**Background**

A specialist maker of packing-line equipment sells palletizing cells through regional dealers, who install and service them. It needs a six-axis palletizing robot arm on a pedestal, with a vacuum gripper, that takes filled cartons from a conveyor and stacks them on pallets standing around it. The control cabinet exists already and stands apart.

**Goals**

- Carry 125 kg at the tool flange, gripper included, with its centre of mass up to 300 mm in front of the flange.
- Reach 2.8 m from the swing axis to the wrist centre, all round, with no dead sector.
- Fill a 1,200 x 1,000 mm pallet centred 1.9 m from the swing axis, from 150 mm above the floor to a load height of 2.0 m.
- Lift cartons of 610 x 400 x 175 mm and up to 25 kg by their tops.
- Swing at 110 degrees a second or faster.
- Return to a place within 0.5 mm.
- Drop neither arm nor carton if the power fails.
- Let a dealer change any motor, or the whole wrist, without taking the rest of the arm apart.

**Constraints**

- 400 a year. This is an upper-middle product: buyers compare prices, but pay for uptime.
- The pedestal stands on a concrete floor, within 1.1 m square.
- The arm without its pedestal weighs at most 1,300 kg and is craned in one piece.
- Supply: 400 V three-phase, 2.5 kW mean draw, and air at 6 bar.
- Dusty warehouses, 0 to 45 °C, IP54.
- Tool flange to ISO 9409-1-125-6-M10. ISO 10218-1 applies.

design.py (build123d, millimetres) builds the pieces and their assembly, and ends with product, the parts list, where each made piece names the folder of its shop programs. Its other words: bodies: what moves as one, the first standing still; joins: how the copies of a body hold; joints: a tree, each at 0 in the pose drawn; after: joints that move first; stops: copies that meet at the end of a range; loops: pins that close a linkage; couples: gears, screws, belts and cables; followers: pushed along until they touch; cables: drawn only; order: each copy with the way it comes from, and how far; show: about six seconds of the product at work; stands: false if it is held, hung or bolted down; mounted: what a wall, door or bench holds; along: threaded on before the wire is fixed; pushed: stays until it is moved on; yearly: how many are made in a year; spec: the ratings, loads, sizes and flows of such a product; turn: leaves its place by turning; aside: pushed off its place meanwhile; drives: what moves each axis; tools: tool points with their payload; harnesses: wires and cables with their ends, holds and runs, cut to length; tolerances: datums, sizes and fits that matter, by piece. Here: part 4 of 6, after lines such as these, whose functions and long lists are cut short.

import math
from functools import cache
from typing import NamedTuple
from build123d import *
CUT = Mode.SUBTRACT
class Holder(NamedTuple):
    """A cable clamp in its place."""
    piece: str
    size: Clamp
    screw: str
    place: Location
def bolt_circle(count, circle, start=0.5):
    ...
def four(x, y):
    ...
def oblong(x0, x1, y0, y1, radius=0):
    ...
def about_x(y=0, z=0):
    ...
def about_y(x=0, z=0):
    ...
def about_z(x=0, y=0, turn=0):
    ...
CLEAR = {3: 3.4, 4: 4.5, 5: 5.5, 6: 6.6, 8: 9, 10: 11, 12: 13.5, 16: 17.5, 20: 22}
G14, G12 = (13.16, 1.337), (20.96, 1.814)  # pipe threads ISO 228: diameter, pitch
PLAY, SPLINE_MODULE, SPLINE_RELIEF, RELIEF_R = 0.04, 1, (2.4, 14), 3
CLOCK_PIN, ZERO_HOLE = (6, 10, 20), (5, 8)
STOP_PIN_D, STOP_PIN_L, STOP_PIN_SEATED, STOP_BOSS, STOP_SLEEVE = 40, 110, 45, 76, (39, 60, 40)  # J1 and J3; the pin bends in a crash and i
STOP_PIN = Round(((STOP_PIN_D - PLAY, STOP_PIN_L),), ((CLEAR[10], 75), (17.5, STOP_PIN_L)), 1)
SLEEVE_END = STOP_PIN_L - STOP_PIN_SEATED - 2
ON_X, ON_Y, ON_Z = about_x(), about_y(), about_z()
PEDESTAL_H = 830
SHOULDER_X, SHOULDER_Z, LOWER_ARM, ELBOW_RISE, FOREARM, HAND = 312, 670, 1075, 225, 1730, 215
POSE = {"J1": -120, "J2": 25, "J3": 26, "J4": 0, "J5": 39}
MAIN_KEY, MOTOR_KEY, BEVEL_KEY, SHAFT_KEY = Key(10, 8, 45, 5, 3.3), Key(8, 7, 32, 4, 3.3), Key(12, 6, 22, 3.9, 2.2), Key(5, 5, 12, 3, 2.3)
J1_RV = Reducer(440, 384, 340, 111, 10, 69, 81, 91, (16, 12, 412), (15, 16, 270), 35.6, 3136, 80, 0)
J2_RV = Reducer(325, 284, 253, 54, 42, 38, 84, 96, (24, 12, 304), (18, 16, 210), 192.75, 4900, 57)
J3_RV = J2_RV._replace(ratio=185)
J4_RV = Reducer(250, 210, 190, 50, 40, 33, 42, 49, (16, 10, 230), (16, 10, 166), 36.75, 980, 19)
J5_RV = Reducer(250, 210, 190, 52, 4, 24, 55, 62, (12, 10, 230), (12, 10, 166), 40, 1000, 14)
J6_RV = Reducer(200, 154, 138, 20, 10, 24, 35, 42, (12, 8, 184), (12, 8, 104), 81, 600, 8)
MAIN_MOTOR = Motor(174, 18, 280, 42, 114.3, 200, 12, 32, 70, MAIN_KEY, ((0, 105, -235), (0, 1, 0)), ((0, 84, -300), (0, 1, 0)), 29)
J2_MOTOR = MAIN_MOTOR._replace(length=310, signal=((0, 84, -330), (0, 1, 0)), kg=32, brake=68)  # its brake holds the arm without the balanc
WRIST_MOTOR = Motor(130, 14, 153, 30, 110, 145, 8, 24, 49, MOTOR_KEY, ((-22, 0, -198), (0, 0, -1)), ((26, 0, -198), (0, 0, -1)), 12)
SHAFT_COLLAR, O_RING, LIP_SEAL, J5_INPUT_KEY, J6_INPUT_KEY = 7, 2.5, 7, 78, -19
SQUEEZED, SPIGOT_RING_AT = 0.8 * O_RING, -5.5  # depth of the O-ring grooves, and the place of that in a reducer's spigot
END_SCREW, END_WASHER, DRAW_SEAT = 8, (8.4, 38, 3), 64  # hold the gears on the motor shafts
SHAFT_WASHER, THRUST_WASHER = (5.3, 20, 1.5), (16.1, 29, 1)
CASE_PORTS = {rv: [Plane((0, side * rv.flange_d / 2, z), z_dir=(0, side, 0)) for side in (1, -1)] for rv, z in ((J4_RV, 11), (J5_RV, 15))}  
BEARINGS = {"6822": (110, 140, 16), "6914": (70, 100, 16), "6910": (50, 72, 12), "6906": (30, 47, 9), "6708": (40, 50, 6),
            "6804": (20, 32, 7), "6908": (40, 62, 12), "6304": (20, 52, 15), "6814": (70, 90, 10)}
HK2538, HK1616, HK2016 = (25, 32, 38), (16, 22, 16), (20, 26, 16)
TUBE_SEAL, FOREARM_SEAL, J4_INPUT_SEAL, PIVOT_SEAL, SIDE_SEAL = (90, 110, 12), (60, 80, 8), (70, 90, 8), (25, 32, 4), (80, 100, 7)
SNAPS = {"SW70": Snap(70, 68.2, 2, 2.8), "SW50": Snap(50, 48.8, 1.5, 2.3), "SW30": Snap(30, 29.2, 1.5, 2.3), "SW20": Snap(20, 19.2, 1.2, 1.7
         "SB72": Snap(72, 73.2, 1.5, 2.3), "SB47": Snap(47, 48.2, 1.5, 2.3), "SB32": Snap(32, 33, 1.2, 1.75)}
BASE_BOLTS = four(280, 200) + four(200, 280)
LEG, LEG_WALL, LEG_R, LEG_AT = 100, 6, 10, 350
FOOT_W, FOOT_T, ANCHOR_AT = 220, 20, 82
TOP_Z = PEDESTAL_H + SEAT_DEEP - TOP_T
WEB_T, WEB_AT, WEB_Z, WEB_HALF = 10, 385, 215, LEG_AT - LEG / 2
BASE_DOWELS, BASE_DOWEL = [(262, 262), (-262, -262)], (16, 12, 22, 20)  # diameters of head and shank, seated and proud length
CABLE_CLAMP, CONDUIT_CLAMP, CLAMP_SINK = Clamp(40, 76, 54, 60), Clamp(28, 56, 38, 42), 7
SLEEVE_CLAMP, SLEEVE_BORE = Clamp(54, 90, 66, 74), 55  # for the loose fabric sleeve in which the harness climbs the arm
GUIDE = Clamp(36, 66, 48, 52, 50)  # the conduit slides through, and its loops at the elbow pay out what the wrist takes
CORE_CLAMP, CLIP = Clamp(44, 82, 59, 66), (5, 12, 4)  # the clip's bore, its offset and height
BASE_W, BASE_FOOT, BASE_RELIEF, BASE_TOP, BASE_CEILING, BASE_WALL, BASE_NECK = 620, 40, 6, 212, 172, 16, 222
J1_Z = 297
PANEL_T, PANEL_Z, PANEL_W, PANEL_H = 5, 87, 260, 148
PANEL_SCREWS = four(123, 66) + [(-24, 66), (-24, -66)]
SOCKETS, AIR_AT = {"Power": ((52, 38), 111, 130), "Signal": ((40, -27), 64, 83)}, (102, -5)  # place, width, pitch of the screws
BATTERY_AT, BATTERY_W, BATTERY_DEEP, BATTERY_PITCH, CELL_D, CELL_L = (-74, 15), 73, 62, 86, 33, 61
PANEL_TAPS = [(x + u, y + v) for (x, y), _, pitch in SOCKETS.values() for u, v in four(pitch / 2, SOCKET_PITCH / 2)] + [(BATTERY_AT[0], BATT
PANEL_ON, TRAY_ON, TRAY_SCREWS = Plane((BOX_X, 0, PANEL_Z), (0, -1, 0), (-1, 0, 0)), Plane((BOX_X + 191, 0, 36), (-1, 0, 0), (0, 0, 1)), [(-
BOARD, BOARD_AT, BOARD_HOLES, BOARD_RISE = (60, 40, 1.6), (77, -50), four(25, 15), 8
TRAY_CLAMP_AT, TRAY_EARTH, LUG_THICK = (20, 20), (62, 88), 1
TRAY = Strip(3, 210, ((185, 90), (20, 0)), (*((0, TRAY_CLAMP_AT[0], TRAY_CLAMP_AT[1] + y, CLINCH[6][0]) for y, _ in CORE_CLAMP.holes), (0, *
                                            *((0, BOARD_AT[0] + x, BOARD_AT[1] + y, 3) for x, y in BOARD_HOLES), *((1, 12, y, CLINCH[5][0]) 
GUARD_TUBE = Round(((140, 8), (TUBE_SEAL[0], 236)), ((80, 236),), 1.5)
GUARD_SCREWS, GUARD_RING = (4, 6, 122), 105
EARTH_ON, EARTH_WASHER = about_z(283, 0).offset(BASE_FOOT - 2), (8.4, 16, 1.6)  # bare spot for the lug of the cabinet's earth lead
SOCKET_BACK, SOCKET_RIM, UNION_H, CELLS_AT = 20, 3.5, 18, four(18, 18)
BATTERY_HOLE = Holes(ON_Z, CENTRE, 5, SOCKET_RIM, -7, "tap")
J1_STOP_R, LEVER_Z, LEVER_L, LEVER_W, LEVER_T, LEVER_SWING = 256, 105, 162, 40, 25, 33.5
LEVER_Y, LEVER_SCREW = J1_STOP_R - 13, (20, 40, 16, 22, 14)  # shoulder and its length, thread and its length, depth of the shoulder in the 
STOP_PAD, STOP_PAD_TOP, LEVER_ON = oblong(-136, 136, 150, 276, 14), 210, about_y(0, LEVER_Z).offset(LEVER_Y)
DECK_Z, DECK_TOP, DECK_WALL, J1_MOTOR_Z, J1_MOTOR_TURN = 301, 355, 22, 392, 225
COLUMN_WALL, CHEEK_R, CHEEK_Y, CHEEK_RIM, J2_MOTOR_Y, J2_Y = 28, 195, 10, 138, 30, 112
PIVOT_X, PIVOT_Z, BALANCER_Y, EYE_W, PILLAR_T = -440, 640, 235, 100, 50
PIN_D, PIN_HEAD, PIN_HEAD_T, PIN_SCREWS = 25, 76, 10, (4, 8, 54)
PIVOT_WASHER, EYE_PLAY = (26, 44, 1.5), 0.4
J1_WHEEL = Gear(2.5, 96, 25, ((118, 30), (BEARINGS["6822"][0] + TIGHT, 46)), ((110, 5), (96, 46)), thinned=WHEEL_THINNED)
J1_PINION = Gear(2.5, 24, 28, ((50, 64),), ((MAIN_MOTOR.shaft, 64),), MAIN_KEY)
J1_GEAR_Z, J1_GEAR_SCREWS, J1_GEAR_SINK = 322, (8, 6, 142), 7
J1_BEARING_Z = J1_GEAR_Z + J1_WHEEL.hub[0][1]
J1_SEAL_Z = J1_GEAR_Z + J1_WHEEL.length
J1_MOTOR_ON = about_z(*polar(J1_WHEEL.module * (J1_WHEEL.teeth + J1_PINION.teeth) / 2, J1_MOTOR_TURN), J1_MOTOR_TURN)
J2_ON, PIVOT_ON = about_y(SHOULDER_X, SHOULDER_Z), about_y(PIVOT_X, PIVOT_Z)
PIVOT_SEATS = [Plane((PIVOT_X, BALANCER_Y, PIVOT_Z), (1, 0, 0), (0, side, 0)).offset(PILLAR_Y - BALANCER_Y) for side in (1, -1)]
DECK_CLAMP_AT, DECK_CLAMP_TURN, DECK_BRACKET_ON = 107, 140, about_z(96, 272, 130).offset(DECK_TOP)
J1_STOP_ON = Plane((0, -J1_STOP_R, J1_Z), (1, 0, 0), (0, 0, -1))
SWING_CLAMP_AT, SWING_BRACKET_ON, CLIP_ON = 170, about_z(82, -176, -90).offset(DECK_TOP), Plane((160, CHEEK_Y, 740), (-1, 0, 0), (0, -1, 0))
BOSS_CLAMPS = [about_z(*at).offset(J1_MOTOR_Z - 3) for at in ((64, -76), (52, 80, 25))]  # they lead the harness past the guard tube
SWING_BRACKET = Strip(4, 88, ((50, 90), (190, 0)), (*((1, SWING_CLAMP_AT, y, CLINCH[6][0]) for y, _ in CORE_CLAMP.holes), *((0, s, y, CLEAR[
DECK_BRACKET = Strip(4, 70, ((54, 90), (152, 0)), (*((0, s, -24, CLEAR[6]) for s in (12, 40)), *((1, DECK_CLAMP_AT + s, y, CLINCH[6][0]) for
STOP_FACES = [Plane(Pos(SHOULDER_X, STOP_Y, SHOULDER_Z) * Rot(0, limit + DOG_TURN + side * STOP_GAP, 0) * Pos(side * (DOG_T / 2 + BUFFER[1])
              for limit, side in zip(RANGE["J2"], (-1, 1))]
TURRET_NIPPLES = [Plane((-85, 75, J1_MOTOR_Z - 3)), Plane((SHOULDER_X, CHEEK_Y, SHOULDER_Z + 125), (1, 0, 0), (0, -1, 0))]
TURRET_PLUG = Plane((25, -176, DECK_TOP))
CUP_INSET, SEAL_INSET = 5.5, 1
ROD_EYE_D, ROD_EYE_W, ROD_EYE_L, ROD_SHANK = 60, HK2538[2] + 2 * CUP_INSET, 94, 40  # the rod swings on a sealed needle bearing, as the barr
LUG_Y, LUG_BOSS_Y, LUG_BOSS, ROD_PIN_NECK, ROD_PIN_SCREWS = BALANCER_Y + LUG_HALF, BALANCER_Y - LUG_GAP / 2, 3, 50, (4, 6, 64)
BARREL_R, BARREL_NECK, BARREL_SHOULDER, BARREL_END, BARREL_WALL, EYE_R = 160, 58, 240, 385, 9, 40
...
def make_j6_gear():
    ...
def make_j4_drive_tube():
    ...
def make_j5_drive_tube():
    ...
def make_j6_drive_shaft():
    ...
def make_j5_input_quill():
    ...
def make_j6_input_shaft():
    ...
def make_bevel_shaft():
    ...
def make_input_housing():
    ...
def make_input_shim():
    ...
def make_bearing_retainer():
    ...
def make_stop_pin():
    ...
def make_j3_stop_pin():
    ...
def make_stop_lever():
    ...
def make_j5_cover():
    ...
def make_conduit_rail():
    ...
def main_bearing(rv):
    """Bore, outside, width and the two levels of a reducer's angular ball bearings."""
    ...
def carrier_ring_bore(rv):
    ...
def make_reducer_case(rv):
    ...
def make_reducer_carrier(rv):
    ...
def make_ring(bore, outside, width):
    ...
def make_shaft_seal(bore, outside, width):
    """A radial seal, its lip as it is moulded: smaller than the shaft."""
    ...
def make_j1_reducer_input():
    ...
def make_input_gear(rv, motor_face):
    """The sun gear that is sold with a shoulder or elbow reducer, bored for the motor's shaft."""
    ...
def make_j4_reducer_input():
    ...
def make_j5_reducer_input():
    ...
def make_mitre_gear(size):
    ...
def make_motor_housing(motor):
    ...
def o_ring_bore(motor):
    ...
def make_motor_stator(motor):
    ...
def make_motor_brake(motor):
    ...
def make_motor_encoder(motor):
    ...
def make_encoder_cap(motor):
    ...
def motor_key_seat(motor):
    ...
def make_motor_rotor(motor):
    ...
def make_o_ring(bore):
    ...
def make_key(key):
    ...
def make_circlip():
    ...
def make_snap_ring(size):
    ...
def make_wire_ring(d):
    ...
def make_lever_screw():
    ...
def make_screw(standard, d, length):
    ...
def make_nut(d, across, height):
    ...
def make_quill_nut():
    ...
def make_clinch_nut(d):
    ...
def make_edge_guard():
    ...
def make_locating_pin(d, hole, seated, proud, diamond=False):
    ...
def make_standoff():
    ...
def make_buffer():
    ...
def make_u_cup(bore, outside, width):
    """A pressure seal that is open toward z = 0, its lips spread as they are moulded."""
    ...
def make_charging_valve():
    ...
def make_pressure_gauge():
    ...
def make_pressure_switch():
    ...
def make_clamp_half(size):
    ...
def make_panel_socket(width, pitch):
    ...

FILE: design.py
def make_cable_clip():
    bore, offset, t = CLIP
    with BuildPart() as clip:
        extruded(ON_Z, 0, t, oblong(-7, offset, -6, 6))
        rounds(about_y(offset, t), 2 * t, -6, 6)
        rounds(about_y(offset, t), bore, -6, 6, mode=CUT)
        rounds(ON_Z, CLEAR[6], 0, t, mode=CUT)
    return clip.part


def make_tool_socket():
    thread, _, height = TOOL_SOCKET
    with BuildPart() as socket:
        extruded(ON_Z, 0, 4, regular(6, 20))
        rounds(ON_Z, 15, 0, height)
        rounds(ON_Z, thread, -height, 0)
    return socket.part


def make_battery_box():
    with BuildPart() as box:
        extruded(ON_Z, 0, SOCKET_RIM, centred(BATTERY_W + 6, BATTERY_PITCH + 10, 4))
        extruded(ON_Z, -BATTERY_DEEP, 0, centred(BATTERY_W, BATTERY_W, 5))
        rounds(ON_Z, CELL_D + 1.4, -CELL_L + 2, SOCKET_RIM, CELLS_AT, CUT)
        rounds(ON_Z, CLEAR[4], 0, SOCKET_RIM, [(0, -BATTERY_PITCH / 2), (0, BATTERY_PITCH / 2)], CUT)
        machine([BATTERY_HOLE])
    return box.part


def make_battery_cap():
    with BuildPart() as cap:
        extruded(ON_Z, SOCKET_RIM, 9, centred(BATTERY_W + 2, BATTERY_W + 2, 6))
        rounds(ON_Z, 10, 2, SOCKET_RIM, CELLS_AT)  # its contact springs
        rounds(ON_Z, CLEAR[5], SOCKET_RIM, 9, mode=CUT)
    return cap.part


def make_air_union():
    with BuildPart() as union:
        extruded(ON_Z, 0, 6, regular(6, 19))
        rounds(ON_Z, 17, 0, UNION_H)
        rounds(ON_Z, G14[0], -SOCKET_BACK, 0)
        rounds(ON_Z, 7, -SOCKET_BACK, UNION_H, mode=CUT)
    return union.part


def make_push_in_elbow():
    with BuildPart() as elbow:
        extruded(ON_Z, 0, 5.5, regular(6, 16))
        revolved(ON_Z, (0, -7), (G14[0] / 2, -7), (G14[0] / 2, 0), (7.5, 0), (7.5, 23, 4), (0, 23))
        rounds(about_x(0, ELBOW_PORT[2]), 13, 0, ELBOW_PORT[0])
        rounds(ON_Z, 5, -7, ELBOW_PORT[2] + 3, mode=CUT)
        rounds(about_x(0, ELBOW_PORT[2]), 4, 0, ELBOW_PORT[0], mode=CUT)
    return elbow.part


def make_push_in_stud():
    with BuildPart() as stud:
        extruded(ON_Z, 0, 9, regular(6, 16))
        rounds(ON_Z, G14[0], -7, STUD_PORT[2])
        rounds(ON_Z, 4, -7, STUD_PORT[2], mode=CUT)
    return stud.part


def make_cup_fitting():
    with BuildPart() as fitting:
        extruded(ON_Z, -4, 0, regular(6, 22))
        rounds(ON_Z, G14[0], 0, CUP_STUD)
        rounds(ON_Z, 11, -13, 0)
        rounds(ON_Z, 6, -13, CUP_STUD, mode=CUT)
    return fitting.part


def make_suction_cup():
    with BuildPart() as cup:
        r = CUP_D / 2  # a domed bell, one fold, and the lip
        revolved(ON_Z, (5.5, -4), (r - 16, -4, 14), (r - 3, -21, 2.5), (r - 9, -25, 1), (r, 1 - CUP_H), (r, -CUP_H), (r - 3, -CUP_H), (r - 13, -25, 2), (r - 7, -20, 1), (r - 17, -9, 5), (11, -9), (10, -14), (5.5, -14))
    return cup.part


def make_plug(d, length, key):
    with BuildPart() as plug:
        rounds(ON_Z, d, -length, 0)
        extruded(ON_Z, -length / 2, 0, regular(6, key), mode=CUT)
    return plug.part


def make_ejector():
    with BuildPart() as ejector:
        extruded(ON_Z, 0, 6, regular(6, 19))
        rounds(ON_Z, G14[0], -8, 0)
        extruded(ON_Z, 6, EJECTOR_H, centred(80, 30, 4))  # it turns on its stud between the frame's walls
        rounds(about_z(-26, 0), 24, EJECTOR_H, EJECTOR_H + 45)
        rounds(ON_Z, 7, -8, 30, mode=CUT)
    return ejector.part


def make_slot_nut():
    half = [(4.85, 1.8), (4.85, 0), (7.5, 0), (7.5, -5), (5, -7.5)]
    with BuildPart() as nut:
        extruded(ON_X, -11, 11, half + [(-y, z) for y, z in half[::-1]])
        rounds(ON_Z, 8, -7.5, 1.8, mode=CUT)
    return nut.part


def make_carton():
    with BuildPart() as carton:
        Box(*CARTON, align=(Align.CENTER, Align.CENTER, Align.MAX))
        fillet(carton.edges(), 4)
    return carton.part


# ======== Where things stand

def on(frame, plane, level=0, down=False, turn=0):
    """A place on a link: at a level of one of its planes, facing along the plane's z or against it."""
    return frame * plane.location * Pos(0, 0, level) * Rot(0, 0, turn) * Rot(180 * down, 0, 0)


def spread(frame, plane, level, points, down=False):
    return [on(frame, plane, level) * Pos(*at) * Rot(180 * down, 0, 0) for at in points]


def circled(frame, plane, level, screws, down=False):
    return spread(frame, plane, level, bolt_circle(screws[0], screws[2]), down)


def clamp_screws(name):
    return [place for clamp in HOLDERS.values() if clamp.screw == name for place in spread(clamp.place, ON_Z, clamp.size.height - CLAMP_SINK, clamp.size.holes)]


def flat(places):
    return [place for some in places.values() for place in some]


def meshing(turn, teeth, toward, other_teeth):
    """The turn at which a gear that lies in a direction meshes with one that stands at a turn."""
    return toward + 180 + 180 / other_teeth + (toward - turn) * teeth / other_teeth


BASE = Pos(0, 0, PEDESTAL_H)
TURRET = BASE * Rot(0, 0, POSE["J1"])
ARM = TURRET * Pos(SHOULDER_X, 0, SHOULDER_Z) * Rot(0, POSE["J2"], 0)
ELBOW = ARM * Pos(0, 0, LOWER_ARM) * Rot(0, POSE["J3"], 0)
FORE = ELBOW * Pos(0, 0, ELBOW_RISE)
WRIST = FORE * Pos(FOREARM, 0, 0)
TILT = WRIST * Rot(0, POSE["J5"], 0)
TOOL = Pos((TILT * Pos(HAND, 0, 0)).position)
BARREL = TURRET * Pos(PIVOT_X, BALANCER_Y, PIVOT_Z) * Rot(0, -math.degrees(math.atan2(SPAN_Z, SPAN_X)), 0)
ROD = BARREL * Pos(SPAN, 0, 0)
BALANCER_HEAD, CYLINDER_AT, PISTON_AT = on(BARREL, ON_X, BARREL_END), on(BARREL, ON_X, GAS_ROOM[1], True), on(ROD, ON_X, -PISTON_BACK)
PIN_HEADS = [*(on(TURRET, seat, PIN_HEAD_T) for seat in PIVOT_SEATS), on(ARM, CRANK_ON, LUG_Y + PIN_HEAD_T)]
PANEL, TRAY_TOP = on(BASE, PANEL_ON, PANEL_T), on(BASE, TRAY_ON, TRAY.t)
BOARD_PLACE = TRAY_TOP * Pos(*BOARD_AT, BOARD_RISE)
UPPER_BRACKET_TOP, LOWER_BRACKET_TOP = on(ELBOW, UPPER_BRACKET_ON, UPPER_BRACKET.t), on(ELBOW, LOWER_BRACKET_ON, LOWER_BRACKET.t)
SWING_BRACKET_TOP = on(TURRET, SWING_BRACKET_ON, SWING_BRACKET.t)

REDUCERS = {"J1": J1_RV, "J2": J2_RV, "J3": J3_RV, "J4": J4_RV, "J5": J5_RV, "J6": J6_RV}
CASE = {"J1": on(TURRET, ON_Z, J1_Z, True), "J2": on(TURRET, J2_ON, J2_Y), "J3": on(ELBOW, ON_Y, J3_Y), "J4": on(FORE, ON_X, J4_X), "J5": on(TILT, ON_Y, J5_Y), "J6": on(TILT, ON_X, J6_X)}
CARRIER = {"J1": on(BASE, ON_Z, J1_Z, True), "J2": on(ARM, ON_Y, J2_Y), "J3": on(ARM, J3_ON, J3_Y), "J4": CASE["J4"], "J5": on(WRIST, ON_Y, J5_Y), "J6": on(TOOL, ON_Z, HAND - J6_X, True)}
MAIN_AXES, WRIST_AXES = ("J1", "J3", "J2"), ("J4", "J5", "J6")  # J2 comes last of the main axes, for it has a motor of its own
WHEELS = {"J4": J4_WHEEL, "J5": J5_WHEEL, "J6": J6_WHEEL}
MOTOR = {"J1": on(TURRET, J1_MOTOR_ON, J1_MOTOR_Z, True, 180), "J2": on(TURRET, J2_ON, J2_MOTOR_Y), "J3": on(ELBOW, ON_Y, J3_MOTOR_Y),
         **{axis: on(FORE, about_x(*MOTOR_AT[axis]), WRIST_MOTOR_X) for axis in WRIST_AXES}}
ROTOR = {"J1": on(TURRET, J1_MOTOR_ON, J1_MOTOR_Z, True, meshing(0, J1_WHEEL.teeth, J1_MOTOR_TURN, J1_PINION.teeth) - J1_MOTOR_TURN), "J2": MOTOR["J2"], "J3": MOTOR["J3"],
         **{axis: MOTOR[axis] * Rot(0, 0, meshing(0, WHEELS[axis].teeth, MOTOR_TURN[axis], PINIONS[axis].teeth)) for axis in WRIST_AXES}}
PINION_END = {axis: ROTOR[axis] * Pos(0, 0, SHAFT_COLLAR + gear.length) for axis, gear in {"J1": J1_PINION, **PINIONS}.items()}
FLIP, IN_GROOVE = Rot(180, 0, 0), Pos(0, 0, O_RING / 2 - SQUEEZED)
J4_SHAFT_AT, J5_SHAFT_AT, J6_SHAFT_AT = (on(FORE, ON_X, x) for x in (J4_TUBE_X, J5_TUBE_X, J6_SHAFT_X))
J5_INPUT = on(WRIST, ON_Y, J5_Y, turn=180 / LARGE_MITRE.teeth)
CROSS_TURN = 180 / SMALL_MITRE.teeth - POSE["J5"]
IDLER_TURN = meshing(CROSS_TURN, SIDE_GEAR.teeth, 0, IDLER.teeth)
LAY_TURN = meshing(IDLER_TURN, IDLER.teeth, 0, SIDE_GEAR.teeth)
CROSS, IDLE, LAY = on(TILT, ON_Y, turn=CROSS_TURN), on(TILT, about_y(IDLER_X, 0), turn=IDLER_TURN), on(TILT, LAY_ON, turn=LAY_TURN)
J6_INPUT = on(TILT, ON_X, J6_X, turn=180 / SMALL_MITRE.teeth - LAY_TURN)
QUILL_AT, STUB_AT = on(WRIST, ON_X, QUILL_X), on(WRIST, ON_X, STUB_X)
LARGE_MITRES, SMALL_MITRES = [on(WRIST, ON_X, 0, True), J5_INPUT * Pos(0, 0, -J5_Y) * FLIP], [on(WRIST, ON_X, 0, True), CROSS, LAY, J6_INPUT * Pos(0, 0, LAY_X - J6_X)]
QUILL_NUT_AT, LARGE_WASHER_AT = (on(gear, ON_Z, LARGE_MITRE.toe[1], True) for gear in LARGE_MITRES)
SHAFT_ENDS = [on(gear, ON_Z, SMALL_MITRE.toe[1], True) for gear in SMALL_MITRES] + [shaft * Pos(0, 0, BEVEL_SHAFT_Y + BEVEL_SHAFT_L) for shaft in (CROSS, LAY)]
WHEEL_AT = {"J4": on(FORE, ON_X, J4_WHEEL_X), "J5": on(FORE, ON_X, J5_WHEEL_X), "J6": on(FORE, ON_X, J6_WHEEL_X)}
BEARING_AT = {"6822": [on(TURRET, ON_Z, J1_BEARING_Z)], "6914": [on(FORE, ON_X, ROOT_BEARING_X)],
              "6910": [WHEEL_AT["J5"] * Pos(0, 0, J5_WHEEL.hub[0][1])], "6906": [WHEEL_AT["J6"] * Pos(0, 0, J6_WHEEL.hub[0][1])],
              "6708": [on(FORE, ON_X, x) for x in STEADIES["6708"]], "6804": [*(on(FORE, ON_X, x) for x in STEADIES["6804"]), STUB_AT * Pos(0, 0, STUB.outside[1][1])],
              "6908": [QUILL_AT * Pos(0, 0, QUILL.outside[1][1] + k * (BEARINGS["6908"][2] + QUILL_SPACER[2])) for k in (0, 1)],
              "6304": [shaft * Pos(0, 0, y) for shaft in (CROSS, LAY) for y in BEVEL_BEARINGS], "6814": [on(TILT, ON_Y, SIDE_Y)]}
GROOVED = [*((WHEEL_AT[axis], wheel) for axis, wheel in WHEELS.items()), (QUILL_AT, QUILL), (STUB_AT, STUB), (PISTON_AT, PISTON)]
STOP_SEATS, LEVER_PIVOT = [on(TURRET, J1_STOP_ON), on(ARM, J3_STOP_ON)], on(BASE, LEVER_ON)
CLOCK_PINS = [*(CARRIER[axis] * Pos(*rv.pin[0], rv.face) for axis, rv in REDUCERS.items()), *spread(FORE, ON_X, ROOT_X, ROOT_PIN)]
DECK_CLAMP = on(on(TURRET, DECK_BRACKET_ON), leg_planes(DECK_BRACKET)[1]) * Pos(DECK_CLAMP_AT, 0) * Rot(0, 0, -DECK_CLAMP_TURN) * Rot(0, 180, 0)
SWING_CLAMP, CLIP_AT = on(on(TURRET, SWING_BRACKET_ON), leg_planes(SWING_BRACKET)[1], SWING_BRACKET.t) * Pos(SWING_CLAMP_AT, 0) * Rot(0, 0, 90), on(TURRET, CLIP_ON)
GUIDES = spread(FORE, TOP_ON, RAIL_Z + RAIL_T, [(0, x) for x in RAIL_GUIDES]) + [on(FORE, NOSE_GUIDE_ON), on(ELBOW, SIDE_GUIDE_ON)]
CLAMP_KINDS = {"Cable clamp": (CABLE_CLAMP, "Clamp screw"), "Core clamp": (CORE_CLAMP, "Core clamp screw"), "Sleeve clamp": (SLEEVE_CLAMP, "Sleeve clamp screw"),
               "Conduit clamp": (CONDUIT_CLAMP, "Short clamp screw"), "Conduit guide": (GUIDE, "Conduit screw")}
HOLDERS = {name: Holder(piece, *CLAMP_KINDS[piece], place) for piece, places in {
    "Core clamp": {"base": TRAY_TOP * Pos(*TRAY_CLAMP_AT) * Rot(0, 0, 90), "swing": SWING_CLAMP},
    "Cable clamp": {name: on(TURRET, plane) for name, plane in zip(("boss", "pillar"), BOSS_CLAMPS)},
    "Sleeve clamp": {"deck": DECK_CLAMP, **{name: on(ARM, plane, turn=180) for name, plane in zip(("shoulder", "channel"), ARM_CLAMPS)},
                   "arm top": on(on(ARM, ARM_BRACKET_ON), leg_planes(ARM_BRACKET)[1], ARM_BRACKET.t) * Pos(ARM_CLAMP_AT, 0) * Rot(0, 0, -90),
                   "elbow": on(on(ELBOW, UPPER_BRACKET_ON), leg_planes(UPPER_BRACKET)[1], UPPER_BRACKET.t) * Pos(*UPPER_CLAMP_AT), "front": LOWER_BRACKET_TOP * Pos(*LOWER_CLAMP_AT) * Rot(0, 0, -90)},
    "Conduit clamp": {"tool": LOWER_BRACKET_TOP * Pos(*TOOL_CLAMP_AT) * Rot(0, 0, TOOL_CLAMP_TURN - 180)},
    "Conduit guide": {f"guide {k}": place for k, place in enumerate(GUIDES, 1)}}.items() for name, place in places.items()}
BRACKETS = {"base": ("Base tray-1", TRAY), "swing": ("Swing cable bracket-1", SWING_BRACKET), "deck": ("Deck cable bracket-1", DECK_BRACKET), "arm top": ("Arm cable bracket-1", ARM_BRACKET),
            "elbow": ("Upper cable bracket-1", UPPER_BRACKET), "front": ("Lower cable bracket-1", LOWER_BRACKET), "tool": ("Lower cable bracket-1", LOWER_BRACKET)}
CLAMP_NUTS = [place for name, (_, strip) in BRACKETS.items() for place in spread(HOLDERS[name].place, ON_Z, -strip.t, HOLDERS[name].size.holes, True)] + spread(TRAY_TOP, ON_Z, -TRAY.t, [TRAY_EARTH], True)
NIPPLES = {"turret": [on(TURRET, plane) for plane in TURRET_NIPPLES] + PIN_HEADS[:2], "lower arm": PIN_HEADS[2:], "forearm": [on(ELBOW, plane) for plane in ELBOW_NIPPLES]}
PLUGS = {"turret": [on(TURRET, TURRET_PLUG)], "lower arm": [place for ports in HUB_PORTS for place in spread(ARM, ports.on, ports.mouth, ports.at)],
         "forearm": [on(ELBOW, ELBOW_PLUG), *(on(CASE["J4"], port, -0.5) for port in CASE_PORTS[J4_RV])], "wrist": [on(WRIST, plane, -0.5) for plane in WRIST_PLUGS],
         "tilting body": [*(on(TILT, plane, -0.5) for plane in TILT_PLUGS), *(on(CASE["J5"], port, -0.5) for port in CASE_PORTS[J5_RV]), *spread(TILT, ON_Y, SIDE_TOP + SIDE_COVER_T, SIDE_PLUGS)]}
UNIONS = [(PANEL * Pos(*AIR_AT), PANEL_T), (LOWER_BRACKET_TOP * Pos(*TOOL_AIR_AT), LOWER_BRACKET.t)]
TOOL_SOCKET_ON = LOWER_BRACKET_TOP * Pos(*TOOL_SOCKET_AT)
GUARD_TUBE_AT = on(BASE, ON_Z, BASE_CEILING - GUARD_TUBE.outside[0][1])
ROOT_WASHERS = circled(FORE, ON_X, ROOT_X + ROOT_FLANGE, ROOT_SCREWS)

SIDES = [TOOL * Rot(0, 0, turn) for turn in (0, 180)]
FACES = [side * Plane.XZ.offset(FRAME_W / 2).location for side in SIDES]
TEES = [face * Pos(0, FRAME_TOP - GRID / 2) for face in FACES]

CORNERS = [face * Pos(side * (GRID - FRAME_L) / 2, FRAME_BOTTOM + GRID / 2) * turn for face in FACES for side, turn in ((1, Pos()), (-1, Pos(0, 0, JOIN_T) * Rot(0, 180, 0)))]
JOIN_HOLES = [(x, FRAME_TOP - GRID / 2 + z) for x, z in TEE_HOLES] + [(side * (x + (GRID - FRAME_L) / 2), FRAME_BOTTOM + GRID / 2 + z) for side in (1, -1) for x, z in CORNER_HOLES]
JOIN_SLOTS = [face * Pos(*at) for face in FACES for at in JOIN_HOLES]
TOP_SLOTS = spread(TOOL, ON_Z, FRAME_TOP, TOP_SCREWS)
BAR_SLOTS = spread(TOOL, ON_Z, FRAME_BOTTOM, [(x, y) for x in BARS_X for y in (-WALL_Y, WALL_Y)], True)
CUP_POINTS = four(BARS_X[3], CUP_Y) + four(BARS_X[2], CUP_Y)
CUPS = spread(TOOL, ON_Z, FRAME_BOTTOM - BAR[2], CUP_POINTS)
CUP_ELBOWS = [TOOL * Pos(x, y, FRAME_BOTTOM) * Rot(0, 0, 180 * (x > 0)) for x, y in CUP_POINTS[:3] + CUP_POINTS[4:]]
PORT_ELBOWS = [TOOL * Pos(x, y, FRAME_BOTTOM) * Rot(0, 0, math.copysign(90, y)) * FLIP for x, y in PORTS]
HOSE_STUDS = [TOOL * Pos(*CUP_POINTS[3], FRAME_BOTTOM), TOOL * Pos(*TOP_PORT, FRAME_BOTTOM + MANIFOLD[2])]
EJECTOR, GLAND = TOOL * Pos(EJECTOR_X, 0, FRAME_BOTTOM + MANIFOLD[2]), on(TOOL, GLAND_HOLES.on)

CAP, BUTTON = "ISO4762", "ISO7380"
SCREWS = {  # standard, thread, length, where each head bears; cap screws are class 12.9; they and the quill nut are set with medium thread locker, but for those of earth, board and battery cap
    "Base bolt": (CAP, 20, 100, spread(BASE, ON_Z, BASE_FOOT - 2, BASE_BOLTS)),
    "Earth screw": (CAP, 8, 16, [on(BASE, EARTH_ON, 2 * EARTH_WASHER[2])]),
    "Tray earth screw": (CAP, 6, 8, [TRAY_TOP * Pos(*TRAY_EARTH, LUG_THICK)]),
    "Guard tube screw": (CAP, 6, 20, circled(BASE, ON_Z, BASE_CEILING - GUARD_TUBE.outside[0][1], GUARD_SCREWS, True)),
    "Panel screw": (CAP, 5, 12, spread(PANEL, ON_Z, 0, PANEL_SCREWS + TRAY_SCREWS) + [PANEL * Pos(*BATTERY_AT, 9)]),
    "Socket screw": (CAP, 4, 8, spread(PANEL, ON_Z, SOCKET_RIM, PANEL_TAPS)),
    "Board screw": (CAP, 3, 6, spread(BOARD_PLACE, ON_Z, BOARD[2], BOARD_HOLES)),
    "J1 carrier screw": (CAP, 16, 60, circled(BASE, ON_Z, BASE_CEILING, J1_RV.carrier_screws, True)),
    "J1 case screw": (CAP, 12, 90, circled(CASE["J1"], ON_Z, J1_RV.flange, J1_RV.case_screws)),
    "Centre gear screw": (CAP, 6, 30, circled(TURRET, ON_Z, J1_GEAR_Z + J1_WHEEL.face - J1_GEAR_SINK, J1_GEAR_SCREWS)),
    "J2 case screw": (CAP, 12, 60, circled(CASE["J2"], ON_Z, J2_RV.flange, J2_RV.case_screws)),
    "J2 carrier screw": (CAP, 16, 60, circled(ARM, ON_Y, J2_WEB, J2_RV.carrier_screws)),
    "J3 case screw": (CAP, 12, 60, circled(CASE["J3"], ON_Z, J3_RV.flange, J3_RV.case_screws)),
    "J3 carrier screw": (CAP, 16, 60, circled(ARM, J3_ON, J3_WEB, J3_RV.carrier_screws)),
    "Forearm screw": (CAP, 12, 45, [washer * Pos(0, 0, ROOT_WASHER[2]) for washer in ROOT_WASHERS]),
    "J4 case screw": (CAP, 10, 50, circled(CASE["J4"], ON_Z, J4_RV.flange, J4_RV.case_screws)),
    "Retainer screw": (CAP, 6, 16, circled(FORE, ON_X, ROOT_BEARING_X - RETAINER[2], RETAINER_SCREWS, True)),
    "Input housing screw": (CAP, 5, 16, circled(WRIST, ON_X, INPUT_X, INPUT_SCREWS, True)),
    "J4 carrier screw": (CAP, 10, 35, circled(WRIST, ON_X, J4_SEAT + WRIST_FLANGE, J4_RV.carrier_screws)),
    "J5 case screw": (CAP, 10, 50, circled(TILT, ON_Y, J5_Y - 9, J5_RV.case_screws, True)),
    "J5 carrier screw": (CAP, 10, 35, spread(WRIST, ON_Y, J5_SEAT + WRIST_FLANGE, J5_CARRIER_AT)),
    "J6 case screw": (CAP, 8, 35, spread(CASE["J6"], ON_Z, J6_RV.flange, J6_CASE_AT)),
    "J6 carrier screw": (CAP, 8, 20, spread(TOOL, ON_Z, TOOL_FLANGE_CUTS[0].floor, J6_CARRIER_AT, True)),
    "Main motor screw": (CAP, 12, 35, [p for axis in MAIN_AXES for p in spread(MOTOR[axis], ON_Z, -MAIN_MOTOR.flange, bolt_circle(4, MAIN_MOTOR.circle), True)]),
    "Wrist motor screw": (CAP, 8, 30, [p for axis in WRIST_AXES for p in spread(MOTOR[axis], ON_Z, -WRIST_MOTOR.flange, bolt_circle(4, WRIST_MOTOR.circle), True)]),
    "Pinion screw": (CAP, END_SCREW, 20, [PINION_END[axis] * Pos(0, 0, END_WASHER[2]) for axis in ("J1", "J6")] + [LARGE_WASHER_AT * Pos(0, 0, LARGE_WASHER[2])]),
    "Draw screw": (CAP, END_SCREW, 80, [ROTOR[axis] * Pos(0, 0, MAIN_MOTOR.reach + DRAW_SEAT) for axis in ("J2", "J3")] + [PINION_END["J4"] * Pos(0, 0, END_WASHER[2])]),
    "Shaft end screw": (CAP, 5, 12, [end * Pos(0, 0, SHAFT_WASHER[2]) for end in SHAFT_ENDS]),
    "J5 pinion screw": (CAP, END_SCREW, 55, [PINION_END["J5"] * Pos(0, 0, END_WASHER[2])]),
    "Balancer screw": (CAP, 12, 35, circled(BALANCER_HEAD, ON_Z, HEAD_FLANGE, HEAD_SCREWS)),
    "Cylinder screw": (CAP, 6, 25, circled(CYLINDER_AT, ON_Z, CYLINDER_FLANGE[1], CYLINDER_SCREWS)),
    "Pin screw": (CAP, 8, 25, [p for head in PIN_HEADS[:2] for p in circled(head, ON_Z, 0, PIN_SCREWS)]),
    "Rod pin screw": (CAP, 6, 20, circled(PIN_HEADS[2], ON_Z, 0, ROD_PIN_SCREWS)),
    "Stop pin screw": (CAP, 10, 90, [seat * Pos(0, 0, STOP_PIN.inside[0][1] - STOP_PIN_SEATED) for seat in STOP_SEATS]),
    "Gear case screw": (CAP, 8, 75, spread(TILT, ON_Y, SIDE_TOP + SIDE_COVER_T, CASE_SCREWS)),
    "Side cover screw": (CAP, 6, 20, spread(TILT, ON_Y, SIDE_TOP + SIDE_COVER_T, SIDE_COVER_SCREWS)),
    "Cable cover screw": (CAP, 5, 12, spread(ARM, COVER_ON, ARM_COVER.t, COVER_SCREWS)),
    "Bracket screw": (CAP, 6, 16, spread(UPPER_BRACKET_TOP, ON_Z, 0, UPPER_BRACKET.feet) + spread(LOWER_BRACKET_TOP, ON_Z, 0, LOWER_BRACKET.feet)
                      + spread(GLAND, ON_Z, 6, CONDUIT_CLAMP.holes) + spread(TURRET, DECK_BRACKET_ON, DECK_BRACKET.t, DECK_BRACKET.feet)
                      + spread(SWING_BRACKET_TOP, ON_Z, 0, SWING_BRACKET.feet) + [CLIP_AT * Pos(0, 0, CLIP[2])] + spread(ARM, ARM_BRACKET_ON, ARM_BRACKET.t, ARM_BRACKET.feet)),
    **{name: (CAP, 6, length, clamp_screws(name)) for name, length in (("Core clamp screw", 60), ("Clamp screw", 55), ("Sleeve clamp screw", 70), ("Conduit screw", 50), ("Short clamp screw", 40))},
    "Rail screw": (CAP, 8, 20, spread(FORE, TOP_ON, RAIL_Z + RAIL_CUTS[0].floor, RAIL_CUTS[0].at)),
    "Gripper screw": (CAP, 10, 25, circled(TOOL, ON_Z, ADAPTER_SINK - ADAPTER_T, FLANGE_SCREWS, True) + spread(TOOL, ON_Z, FRAME_TOP, PLATE_SCREWS, True)),
    "Feed-through screw": (CAP, 5, 16, spread(TOOL, ON_Z, FRAME_TOP, FEED_SCREWS, True)),
    "Frame screw": (BUTTON, 8, 20, [slot * Pos(0, 0, PLATE_T) for slot in TOP_SLOTS]),
    "Joining screw": (BUTTON, 8, 16, [slot * Pos(0, 0, JOIN_T) for slot in JOIN_SLOTS]),
    "Cup bar screw": (CAP, 8, 25, [slot * Pos(0, 0, BAR[2]) for slot in BAR_SLOTS + spread(TOOL, ON_Z, FRAME_BOTTOM, MANIFOLD_CUTS[2].at, True)])}


def screws(name):
    *size, places = SCREWS[name]
    return placed(places, make_screw(*size))


def placed(places, piece):
    return [place * piece for place in places]


def clamp_halves(name):
    size = CLAMP_KINDS[name][0]
    return placed([clamp.place * half for clamp in HOLDERS.values() if clamp.piece == name for half in (Pos(), Pos(0, 0, size.height) * FLIP)], make_clamp_half(size))


def snap_rings(name):
    snap = SNAPS[name]
    return placed([place * Pos(0, 0, (start + end - snap.t) / 2) for place, size in GROOVED for _, floor, start, end in size.grooves if floor == snap.groove], make_snap_ring(snap))


def wire_rings(place, tube):
    return placed([place * Pos(0, 0, (start + end) / 2) for *_, start, end in tube.grooves[2:]], make_wire_ring(tube.outside[-1][0]))


def main_bearings(axis):
    *size, levels = main_bearing(REDUCERS[axis])
    return placed([CASE[axis] * Pos(0, 0, level) for level in levels], make_ring(*size))


def lip_seal(axis):
    rv = REDUCERS[axis]
    return CASE[axis] * Pos(0, 0, rv.nose - LIP_SEAL) * make_ring(rv.carrier_d - PLAY, main_bearing(rv)[1], LIP_SEAL)


def case_ring(axis):
    return CASE[axis] * Pos(0, 0, SPIGOT_RING_AT) * make_o_ring(REDUCERS[axis].body_d - 2 * SQUEEZED)


def carrier_ring(axis):
    return CARRIER[axis] * Pos(0, 0, REDUCERS[axis].face) * IN_GROOVE * make_o_ring(carrier_ring_bore(REDUCERS[axis]))


if __name__ == "__main__":
    quarters = [Rot(0, 0, turn) for turn in range(0, 360, 90)]
    main_motors, wrist_motors = [MOTOR[axis] for axis in MAIN_AXES[:2]], [MOTOR[axis] for axis in WRIST_AXES]
    main_rotors, wrist_rotors = [ROTOR[axis] for axis in MAIN_AXES[:2]], [ROTOR[axis] for axis in WRIST_AXES]
    bevel_keys = [on(shaft, key_seat(BEVEL_KEY, LARGE_MITRE.bore, z)) for shaft, z in ((QUILL_AT, QUILL_KEY), (J5_INPUT, J5_INPUT_KEY))]
    eye_faces = [on(eye, ON_Y, -side * width / 2, side < 0) for eye, width in ((BARREL, EYE_W), (ROD, ROD_EYE_W)) for side in (1, -1)]
    bevel_shafts = [shaft * Pos(0, 0, BEVEL_SHAFT_Y) for shaft in (CROSS, LAY)]
    shaft_keys = [on(shaft, key_seat(SHAFT_KEY, 15, z)) for shaft, levels in ((STUB_AT, [STUB_KEY]), *((s, BEVEL_SHAFT_KEYS) for s in bevel_shafts), (J6_INPUT, [J6_INPUT_KEY])) for z in levels]
    assembly = Compound(children=[
        *placed(spread(Pos(), ON_Z, 0, four(LEG_AT, LEG_AT)), make_pedestal_foot()),  # Pedestal foot
        *placed(spread(Pos(), ON_Z, FOOT_T, four(LEG_AT, LEG_AT)), make_pedestal_leg()),  # Pedestal leg
        *placed([Pos(x, y, FOOT_T) * Rot(0, 0, 180 * (x < 0)) * Pos(LEG / 2, WEB_T / 2) * Rot(90, 0, 0) for x, y in four(LEG_AT, LEG_AT)], make_pedestal_gusset()),  # Pedestal gusset
        *placed([on(turn, Plane.XZ, WEB_AT - WEB_T) for turn in quarters], make_pedestal_web()),  # Pedestal web
        Pos(0, 0, TOP_Z) * make_pedestal_top(),  # Pedestal top-1
        BASE * Pos(*BASE_DOWELS[0]) * make_locating_pin(*BASE_DOWEL),  # Base dowel-1
        BASE * Pos(*BASE_DOWELS[1]) * Rot(0, 0, 45) * make_locating_pin(*BASE_DOWEL, True),  # Base diamond dowel-1
        BASE * make_base(),  # Base-1
        LEVER_PIVOT * Pos(0, 0, 0.5) * Rot(0, 0, LEVER_SWING) * make_stop_lever(),  # Stop lever-1
        LEVER_PIVOT * Pos(0, 0, -LEVER_SCREW[4]) * make_lever_screw(),  # Lever screw-1
        *screws("Base bolt"),  # Base bolt
        *placed(spread(Pos(), ON_Z, TOP_Z, BASE_BOLTS, True), make_ring(21, 37, 3)),  # Base washer
        *placed(spread(Pos(), ON_Z, TOP_Z - 3, BASE_BOLTS, True), make_nut(20, 30, 18)),  # Base nut
        *placed([on(BASE, EARTH_ON, k * EARTH_WASHER[2]) for k in (0, 1)], make_ring(*EARTH_WASHER)),  # Earth washer
        *screws("Earth screw"),  # Earth screw
        GUARD_TUBE_AT * make_guard_tube(),  # Guard tube-1
        on(BASE, ON_Z, BASE_CEILING, True) * IN_GROOVE * make_o_ring(GUARD_RING),  # Guard tube O-ring-1
        GUARD_TUBE_AT * Pos(0, 0, GUARD_TUBE.outside[-1][1]) * make_edge_guard(),  # Edge guard-1
        *screws("Guard tube screw"),  # Guard tube screw
        on(BASE, PANEL_ON) * make_connector_panel(),  # Connector panel-1
        on(BASE, TRAY_ON) * make_base_tray(),  # Base tray-1
        *placed(spread(PANEL, ON_Z, -PANEL_T - TRAY.t, TRAY_SCREWS, True), make_clinch_nut(5)),  # Tray nut
        *screws("Tray earth screw"),  # Tray earth screw
        *screws("Panel screw"),  # Panel screw
        PANEL * Pos(*SOCKETS["Power"][0]) * make_panel_socket(*SOCKETS["Power"][1:]),  # Power socket-1
        PANEL * Pos(*SOCKETS["Signal"][0]) * Rot(0, 0, 180) * make_panel_socket(*SOCKETS["Signal"][1:]),  # Signal socket-1
        *placed([place for place, _ in UNIONS], make_air_union()),  # Air union
        *placed([place * Pos(0, 0, -wall) * FLIP for place, wall in UNIONS], make_nut(G14[0], 17, 5)),  # Union nut
        PANEL * Pos(*BATTERY_AT) * make_battery_box(),  # Battery box-1
        PANEL * Pos(*BATTERY_AT) * make_battery_cap(),  # Battery cap-1
        *placed(spread(PANEL * Pos(*BATTERY_AT), ON_Z, 2 - CELL_L, CELLS_AT), make_ring(0, CELL_D, CELL_L)),  # Backup cell
        *screws("Socket screw"),  # Socket screw
        *placed(spread(BOARD_PLACE, ON_Z, -BOARD_RISE, BOARD_HOLES), make_standoff()),  # Standoff
        BOARD_PLACE * make_battery_board(),  # Battery board-1
        *screws("Board screw"),  # Board screw

        CASE["J1"] * make_reducer_case(J1_RV),  # J1 reducer case-1
        CARRIER["J1"] * make_reducer_carrier(J1_RV),  # J1 reducer carrier-1
        CASE["J1"] * make_j1_reducer_input(),  # J1 reducer input-1
        *main_bearings("J1"),  # J1 main bearing
        lip_seal("J1"),  # J1 lip seal-1
        case_ring("J1"),  # J1 case O-ring-1
        carrier_ring("J1"),  # J1 carrier O-ring-1
        *screws("J1 carrier screw"),  # J1 carrier screw
        *screws("J1 case screw"),  # J1 case screw
        on(TURRET, ON_Z, J1_GEAR_Z) * make_j1_centre_gear(),  # J1 centre gear-1
        *screws("Centre gear screw"),  # Centre gear screw
        PINION_END["J1"] * FLIP * make_j1_pinion(),  # J1 pinion-1
        on(TURRET, ON_Z, J1_SEAL_Z + 3) * make_shaft_seal(*TUBE_SEAL),  # Guard tube seal-1
        TURRET * make_turret(),  # Turret-1
        *placed([on(TURRET, face) for face in STOP_FACES], make_buffer()),  # Stop buffer
        on(TURRET, DECK_BRACKET_ON) * make_deck_cable_bracket(),  # Deck cable bracket-1
        on(TURRET, SWING_BRACKET_ON) * make_swing_cable_bracket(),  # Swing cable bracket-1
        STOP_SEATS[0] * Pos(0, 0, -STOP_PIN_SEATED) * make_stop_pin(),  # Stop pin-1
        STOP_SEATS[1] * Pos(0, 0, -STOP_PIN_SEATED) * make_j3_stop_pin(),  # J3 stop pin-1
        *placed([seat * Pos(0, 0, SLEEVE_END - STOP_SLEEVE[2]) for seat in STOP_SEATS], make_ring(*STOP_SLEEVE)),  # Stop sleeve
        *screws("Stop pin screw"),  # Stop pin screw
        *placed([place * Pos(0, 0, -CLOCK_PIN[2] / 2) for place in CLOCK_PINS], make_ring(*CLOCK_PIN)),  # Clocking pin

        CASE["J2"] * make_reducer_case(J2_RV),  # J2 reducer case-1
        CARRIER["J2"] * make_reducer_carrier(J2_RV),  # J2 reducer carrier-1
        CASE["J2"] * make_input_gear(J2_RV, J2_MOTOR_Y - J2_Y),  # J2 reducer input-1
        *main_bearings("J2"),  # J2 main bearing
        lip_seal("J2"),  # J2 lip seal-1
        case_ring("J2"),  # J2 case O-ring-1
        carrier_ring("J2"),  # J2 carrier O-ring-1
        *screws("J2 case screw"),  # J2 case screw
        *screws("J2 carrier screw"),  # J2 carrier screw
        ARM * make_lower_arm(),  # Lower arm-1
        on(ARM, COVER_ON) * Pos(-COVER_HALF, 0) * make_arm_cable_cover(),  # Arm cable cover-1
        on(ARM, ARM_BRACKET_ON) * make_arm_cable_bracket(),  # Arm cable bracket-1
        *screws("Cable cover screw"),  # Cable cover screw

        BARREL * make_balancer_barrel(),  # Balancer barrel-1
        BALANCER_HEAD * make_balancer_head(),  # Balancer head-1
        BALANCER_HEAD * IN_GROOVE * make_o_ring(HEAD_RING),  # Balancer O-ring-1
        CYLINDER_AT * make_balancer_cylinder(),  # Balancer cylinder-1
        CYLINDER_AT * Pos(0, 0, CYLINDER_L + BOTTOM_T) * FLIP * make_cylinder_bottom(),  # Cylinder bottom-1
        *screws("Cylinder screw"),  # Cylinder screw
        BALANCER_HEAD * Pos(0, 0, CYLINDER_SEAT) * make_u_cup(*ROD_SEAL),  # Rod seal-1
        BALANCER_HEAD * Pos(0, 0, CYLINDER_SEAT + ROD_SEAL[2]) * make_ring(*ROD_BUSH),  # Rod bush-1
        BALANCER_HEAD * Pos(0, 0, HEAD_BOSS[1]) * FLIP * make_shaft_seal(*ROD_WIPER),  # Rod wiper-1
        PISTON_AT * make_piston(),  # Piston-1
        PISTON_AT * Pos(0, 0, PISTON_LAND + PISTON_SEAL[2]) * FLIP * make_u_cup(*PISTON_SEAL),  # Piston seal-1
        PISTON_AT * Pos(0, 0, ROD_SHOULDER) * IN_GROOVE * make_o_ring(PISTON_THREAD),  # Piston O-ring-1
        PISTON_AT * make_piston_rod(),  # Piston rod-1
        on(BARREL, GAS_PORTS["valve"]) * make_charging_valve(),  # Charging valve-1
        on(BARREL, GAS_PORTS["gauge"]) * make_pressure_gauge(),  # Pressure gauge-1
        on(BARREL, GAS_PORTS["switch"]) * make_pressure_switch(),  # Pressure switch-1
        on(ROD, ON_X, -ROD_EYE_L, True) * make_nut(*ROD_NUT),  # Rod lock nut-1
        ROD * make_rod_eye(),  # Rod eye-1
        *screws("Balancer screw"),  # Balancer screw
        *placed([face * Pos(0, 0, CUP_INSET) for face in eye_faces[:3]], make_ring(*HK2538)),  # Pivot needle bearing
        *placed([face * Pos(0, 0, SEAL_INSET) for face in eye_faces], make_shaft_seal(*PIVOT_SEAL)),  # Pivot seal
        *placed([face * FLIP for face in eye_faces], make_ring(*PIVOT_WASHER)),  # Pivot thrust washer
        *placed([head * FLIP for head in PIN_HEADS[:2]], make_balancer_pin()),  # Balancer pin

        PIN_HEADS[2] * FLIP * make_rod_pin(),  # Rod pin-1
        *screws("Pin screw"),  # Pin screw
        *screws("Rod pin screw"),  # Rod pin screw

        CASE["J3"] * make_reducer_case(J3_RV),  # J3 reducer case-1
        CARRIER["J3"] * make_reducer_carrier(J3_RV),  # J3 reducer carrier-1
        CASE["J3"] * make_input_gear(J3_RV, J3_MOTOR_Y - J3_Y),  # J3 reducer input-1
        *main_bearings("J3"),  # J3 main bearing
        lip_seal("J3"),  # J3 lip seal-1
        case_ring("J3"),  # J3 case O-ring-1
        carrier_ring("J3"),  # J3 carrier O-ring-1
        *screws("J3 case screw"),  # J3 case screw
        *screws("J3 carrier screw"),  # J3 carrier screw
        ELBOW * make_elbow_housing(),  # Elbow housing-1
        on(ELBOW, UPPER_BRACKET_ON) * make_upper_cable_bracket(),  # Upper cable bracket-1
        on(ELBOW, LOWER_BRACKET_ON) * make_lower_cable_bracket(),  # Lower cable bracket-1
        TOOL_SOCKET_ON * make_tool_socket(),  # Tool socket-1
        TOOL_SOCKET_ON * Pos(0, 0, -LOWER_BRACKET.t) * FLIP * make_nut(TOOL_SOCKET[0], 19, 4),  # Tool socket nut-1
        *screws("Bracket screw"),  # Bracket screw

        *placed(main_motors, make_motor_housing(MAIN_MOTOR)),  # Main motor housing
        *placed(main_motors, make_motor_stator(MAIN_MOTOR)),  # Main motor stator
        *placed(main_rotors, make_motor_rotor(MAIN_MOTOR)),  # Main motor rotor
        *placed(main_motors, make_motor_brake(MAIN_MOTOR)),  # Main motor brake
        *placed(main_motors, make_motor_encoder(MAIN_MOTOR)),  # Main motor encoder
        *placed(main_motors, make_encoder_cap(MAIN_MOTOR)),  # Main motor cap
        *placed([motor * IN_GROOVE for motor in main_motors], make_o_ring(o_ring_bore(MAIN_MOTOR))),  # Main motor O-ring
        *placed([on(rotor, motor_key_seat(MAIN_MOTOR)) for rotor in main_rotors], make_key(MAIN_KEY)),  # Main motor key
        MOTOR["J2"] * make_motor_housing(J2_MOTOR),  # J2 motor housing-1
        MOTOR["J2"] * make_motor_stator(J2_MOTOR),  # J2 motor stator-1
        ROTOR["J2"] * make_motor_rotor(J2_MOTOR),  # J2 motor rotor-1
        MOTOR["J2"] * make_motor_brake(J2_MOTOR),  # J2 motor brake-1
        MOTOR["J2"] * make_motor_encoder(J2_MOTOR),  # J2 motor encoder-1
        MOTOR["J2"] * make_encoder_cap(J2_MOTOR),  # J2 motor cap-1
        MOTOR["J2"] * IN_GROOVE * make_o_ring(o_ring_bore(J2_MOTOR)),  # J2 motor O-ring-1
        on(ROTOR["J2"], motor_key_seat(J2_MOTOR)) * make_key(MAIN_KEY),  # J2 motor key-1
        *screws("Main motor screw"),  # Main motor screw
        *placed(wrist_motors, make_motor_housing(WRIST_MOTOR)),  # Wrist motor housing
        *placed(wrist_motors, make_motor_stator(WRIST_MOTOR)),  # Wrist motor stator
        *placed(wrist_rotors, make_motor_rotor(WRIST_MOTOR)),  # Wrist motor rotor
        *placed(wrist_motors, make_motor_brake(WRIST_MOTOR)),  # Wrist motor brake
        *placed(wrist_motors, make_motor_encoder(WRIST_MOTOR)),  # Wrist motor encoder
        *placed(wrist_motors, make_encoder_cap(WRIST_MOTOR)),  # Wrist motor cap
        *placed([motor * IN_GROOVE for motor in wrist_motors], make_o_ring(o_ring_bore(WRIST_MOTOR))),  # Wrist motor O-ring
        *placed([on(rotor, motor_key_seat(WRIST_MOTOR)) for rotor in wrist_rotors], make_key(MOTOR_KEY)),  # Wrist motor key
        *screws("Wrist motor screw"),  # Wrist motor screw
        PINION_END["J4"] * FLIP * make_j4_pinion(),  # J4 pinion-1
        PINION_END["J5"] * FLIP * make_j5_pinion(),  # J5 pinion-1
        PINION_END["J6"] * FLIP * make_j6_pinion(),  # J6 pinion-1
        *placed(PINION_END.values(), make_ring(*END_WASHER)),  # Pinion washer
        *screws("Pinion screw"),  # Pinion screw
        *screws("Draw screw"),  # Draw screw
        *screws("J5 pinion screw"),  # J5 pinion screw

        FORE * make_forearm(),  # Forearm-1
        on(FORE, ON_X, ROOT_X) * IN_GROOVE * make_o_ring(ROOT_RING),  # Forearm O-ring-1
        *placed(ROOT_WASHERS, make_ring(*ROOT_WASHER)),  # Forearm washer
        *screws("Forearm screw"),  # Forearm screw
        on(FORE, ON_X, ROOT_SEAL_X) * make_shaft_seal(*FOREARM_SEAL),  # Forearm seal-1
        on(FORE, ON_X, ROOT_BEARING_X - RETAINER[2]) * make_bearing_retainer(),  # Bearing retainer-1
        *screws("Retainer screw"),  # Retainer screw
        WHEEL_AT["J4"] * make_j4_gear(),  # J4 gear-1
        WHEEL_AT["J5"] * make_j5_gear(),  # J5 gear-1
        WHEEL_AT["J6"] * make_j6_gear(),  # J6 gear-1
        J4_SHAFT_AT * make_j4_drive_tube(),  # J4 drive tube-1
        J5_SHAFT_AT * make_j5_drive_tube(),  # J5 drive tube-1
        J6_SHAFT_AT * make_j6_drive_shaft(),  # J6 drive shaft-1
        J6_SHAFT_AT * Pos(0, 0, 1) * make_ring(0, 1.05 * J6_SHAFT.inside[0][0], 10),  # Shaft plug-1
        *snap_rings("SW70"),  # Snap ring SW70
        *snap_rings("SW50"),  # Snap ring SW50
        *wire_rings(J5_SHAFT_AT, J5_TUBE),  # Snap ring RW40
        *wire_rings(J6_SHAFT_AT, J6_SHAFT),  # Snap ring RW20
        *snap_rings("SW30"),  # Snap ring SW30
        *snap_rings("SW20"),  # Snap ring SW20
        *snap_rings("SB72"),  # Snap ring SB72
        *snap_rings("SB47"),  # Snap ring SB47
        *snap_rings("SB32"),  # Snap ring SB32
        *placed(bevel_keys, make_key(BEVEL_KEY)),  # Bevel key
        *placed(shaft_keys, make_key(SHAFT_KEY)),  # Shaft key
        *placed(SHAFT_ENDS, make_ring(*SHAFT_WASHER)),  # Shaft end washer
        *screws("Shaft end screw"),  # Shaft end screw
        FORE * Pos(0, 0, RAIL_Z) * make_conduit_rail(),  # Conduit rail-1
        *screws("Rail screw"),  # Rail screw

        CASE["J4"] * make_reducer_case(J4_RV),  # J4 reducer case-1
        CARRIER["J4"] * make_reducer_carrier(J4_RV),  # J4 reducer carrier-1
        CASE["J4"] * make_j4_reducer_input(),  # J4 reducer input-1
        *main_bearings("J4"),  # J4 main bearing
        lip_seal("J4"),  # J4 lip seal-1
        case_ring("J4"),  # J4 case O-ring-1
        carrier_ring("J4"),  # J4 carrier O-ring-1
        CASE["J4"] * Pos(0, 0, -J4_RV.back - 1.5) * FLIP * make_shaft_seal(*J4_INPUT_SEAL),  # J4 input seal-1
        *screws("J4 case screw"),  # J4 case screw
        *screws("J4 carrier screw"),  # J4 carrier screw
        WRIST * make_wrist_housing(),  # Wrist housing-1
        on(WRIST, ON_X, INPUT_X) * make_input_housing(),  # Input housing-1
        on(WRIST, ON_X, INPUT_SEAT - INPUT_SHIM[2]) * make_input_shim(),  # Input shim-1
        *screws("Input housing screw"),  # Input housing screw
        QUILL_AT * make_j5_input_quill(),  # J5 input quill-1
        BEARING_AT["6908"][1] * FLIP * make_ring(*QUILL_SPACER),  # Quill spacer-1
        QUILL_AT * Pos(0, 0, QUILL.inside[3][1]) * make_ring(*HK2016),  # Shaft needle bearing-1
        STUB_AT * make_j6_input_shaft(),  # J6 input shaft-1
        *placed(LARGE_MITRES, make_mitre_gear(LARGE_MITRE)),  # Large bevel gear
        QUILL_NUT_AT * make_quill_nut(),  # Quill nut-1
        on(LARGE_MITRES[1], ON_Z, LARGE_MITRE.back) * make_ring(*LARGE_SHIM),  # Large bevel shim-1
        LARGE_WASHER_AT * make_ring(*LARGE_WASHER),  # Large bevel washer-1
        *placed(SMALL_MITRES, make_mitre_gear(SMALL_MITRE)),  # Small bevel gear
        *placed([on(gear, ON_Z, SMALL_MITRE.back) for gear in SMALL_MITRES], make_ring(*SMALL_SHIM)),  # Small bevel shim
        *placed(bevel_shafts, make_bevel_shaft()),  # Bevel shaft
        on(WRIST, ON_Y, BEVEL_TOP + 0.05) * make_circlip(),  # Circlip-1

        CASE["J5"] * make_reducer_case(J5_RV),  # J5 reducer case-1
        CARRIER["J5"] * make_reducer_carrier(J5_RV),  # J5 reducer carrier-1
        J5_INPUT * make_j5_reducer_input(),  # J5 reducer input-1
        *main_bearings("J5"),  # J5 main bearing
        lip_seal("J5"),  # J5 lip seal-1
        carrier_ring("J5"),  # J5 carrier O-ring-1
        CASE["J5"] * Pos(0, 0, -J5_COVER[-1][1]) * make_j5_cover(),  # J5 cover-1
        *screws("J5 case screw"),  # J5 case screw
        *screws("J5 carrier screw"),  # J5 carrier screw
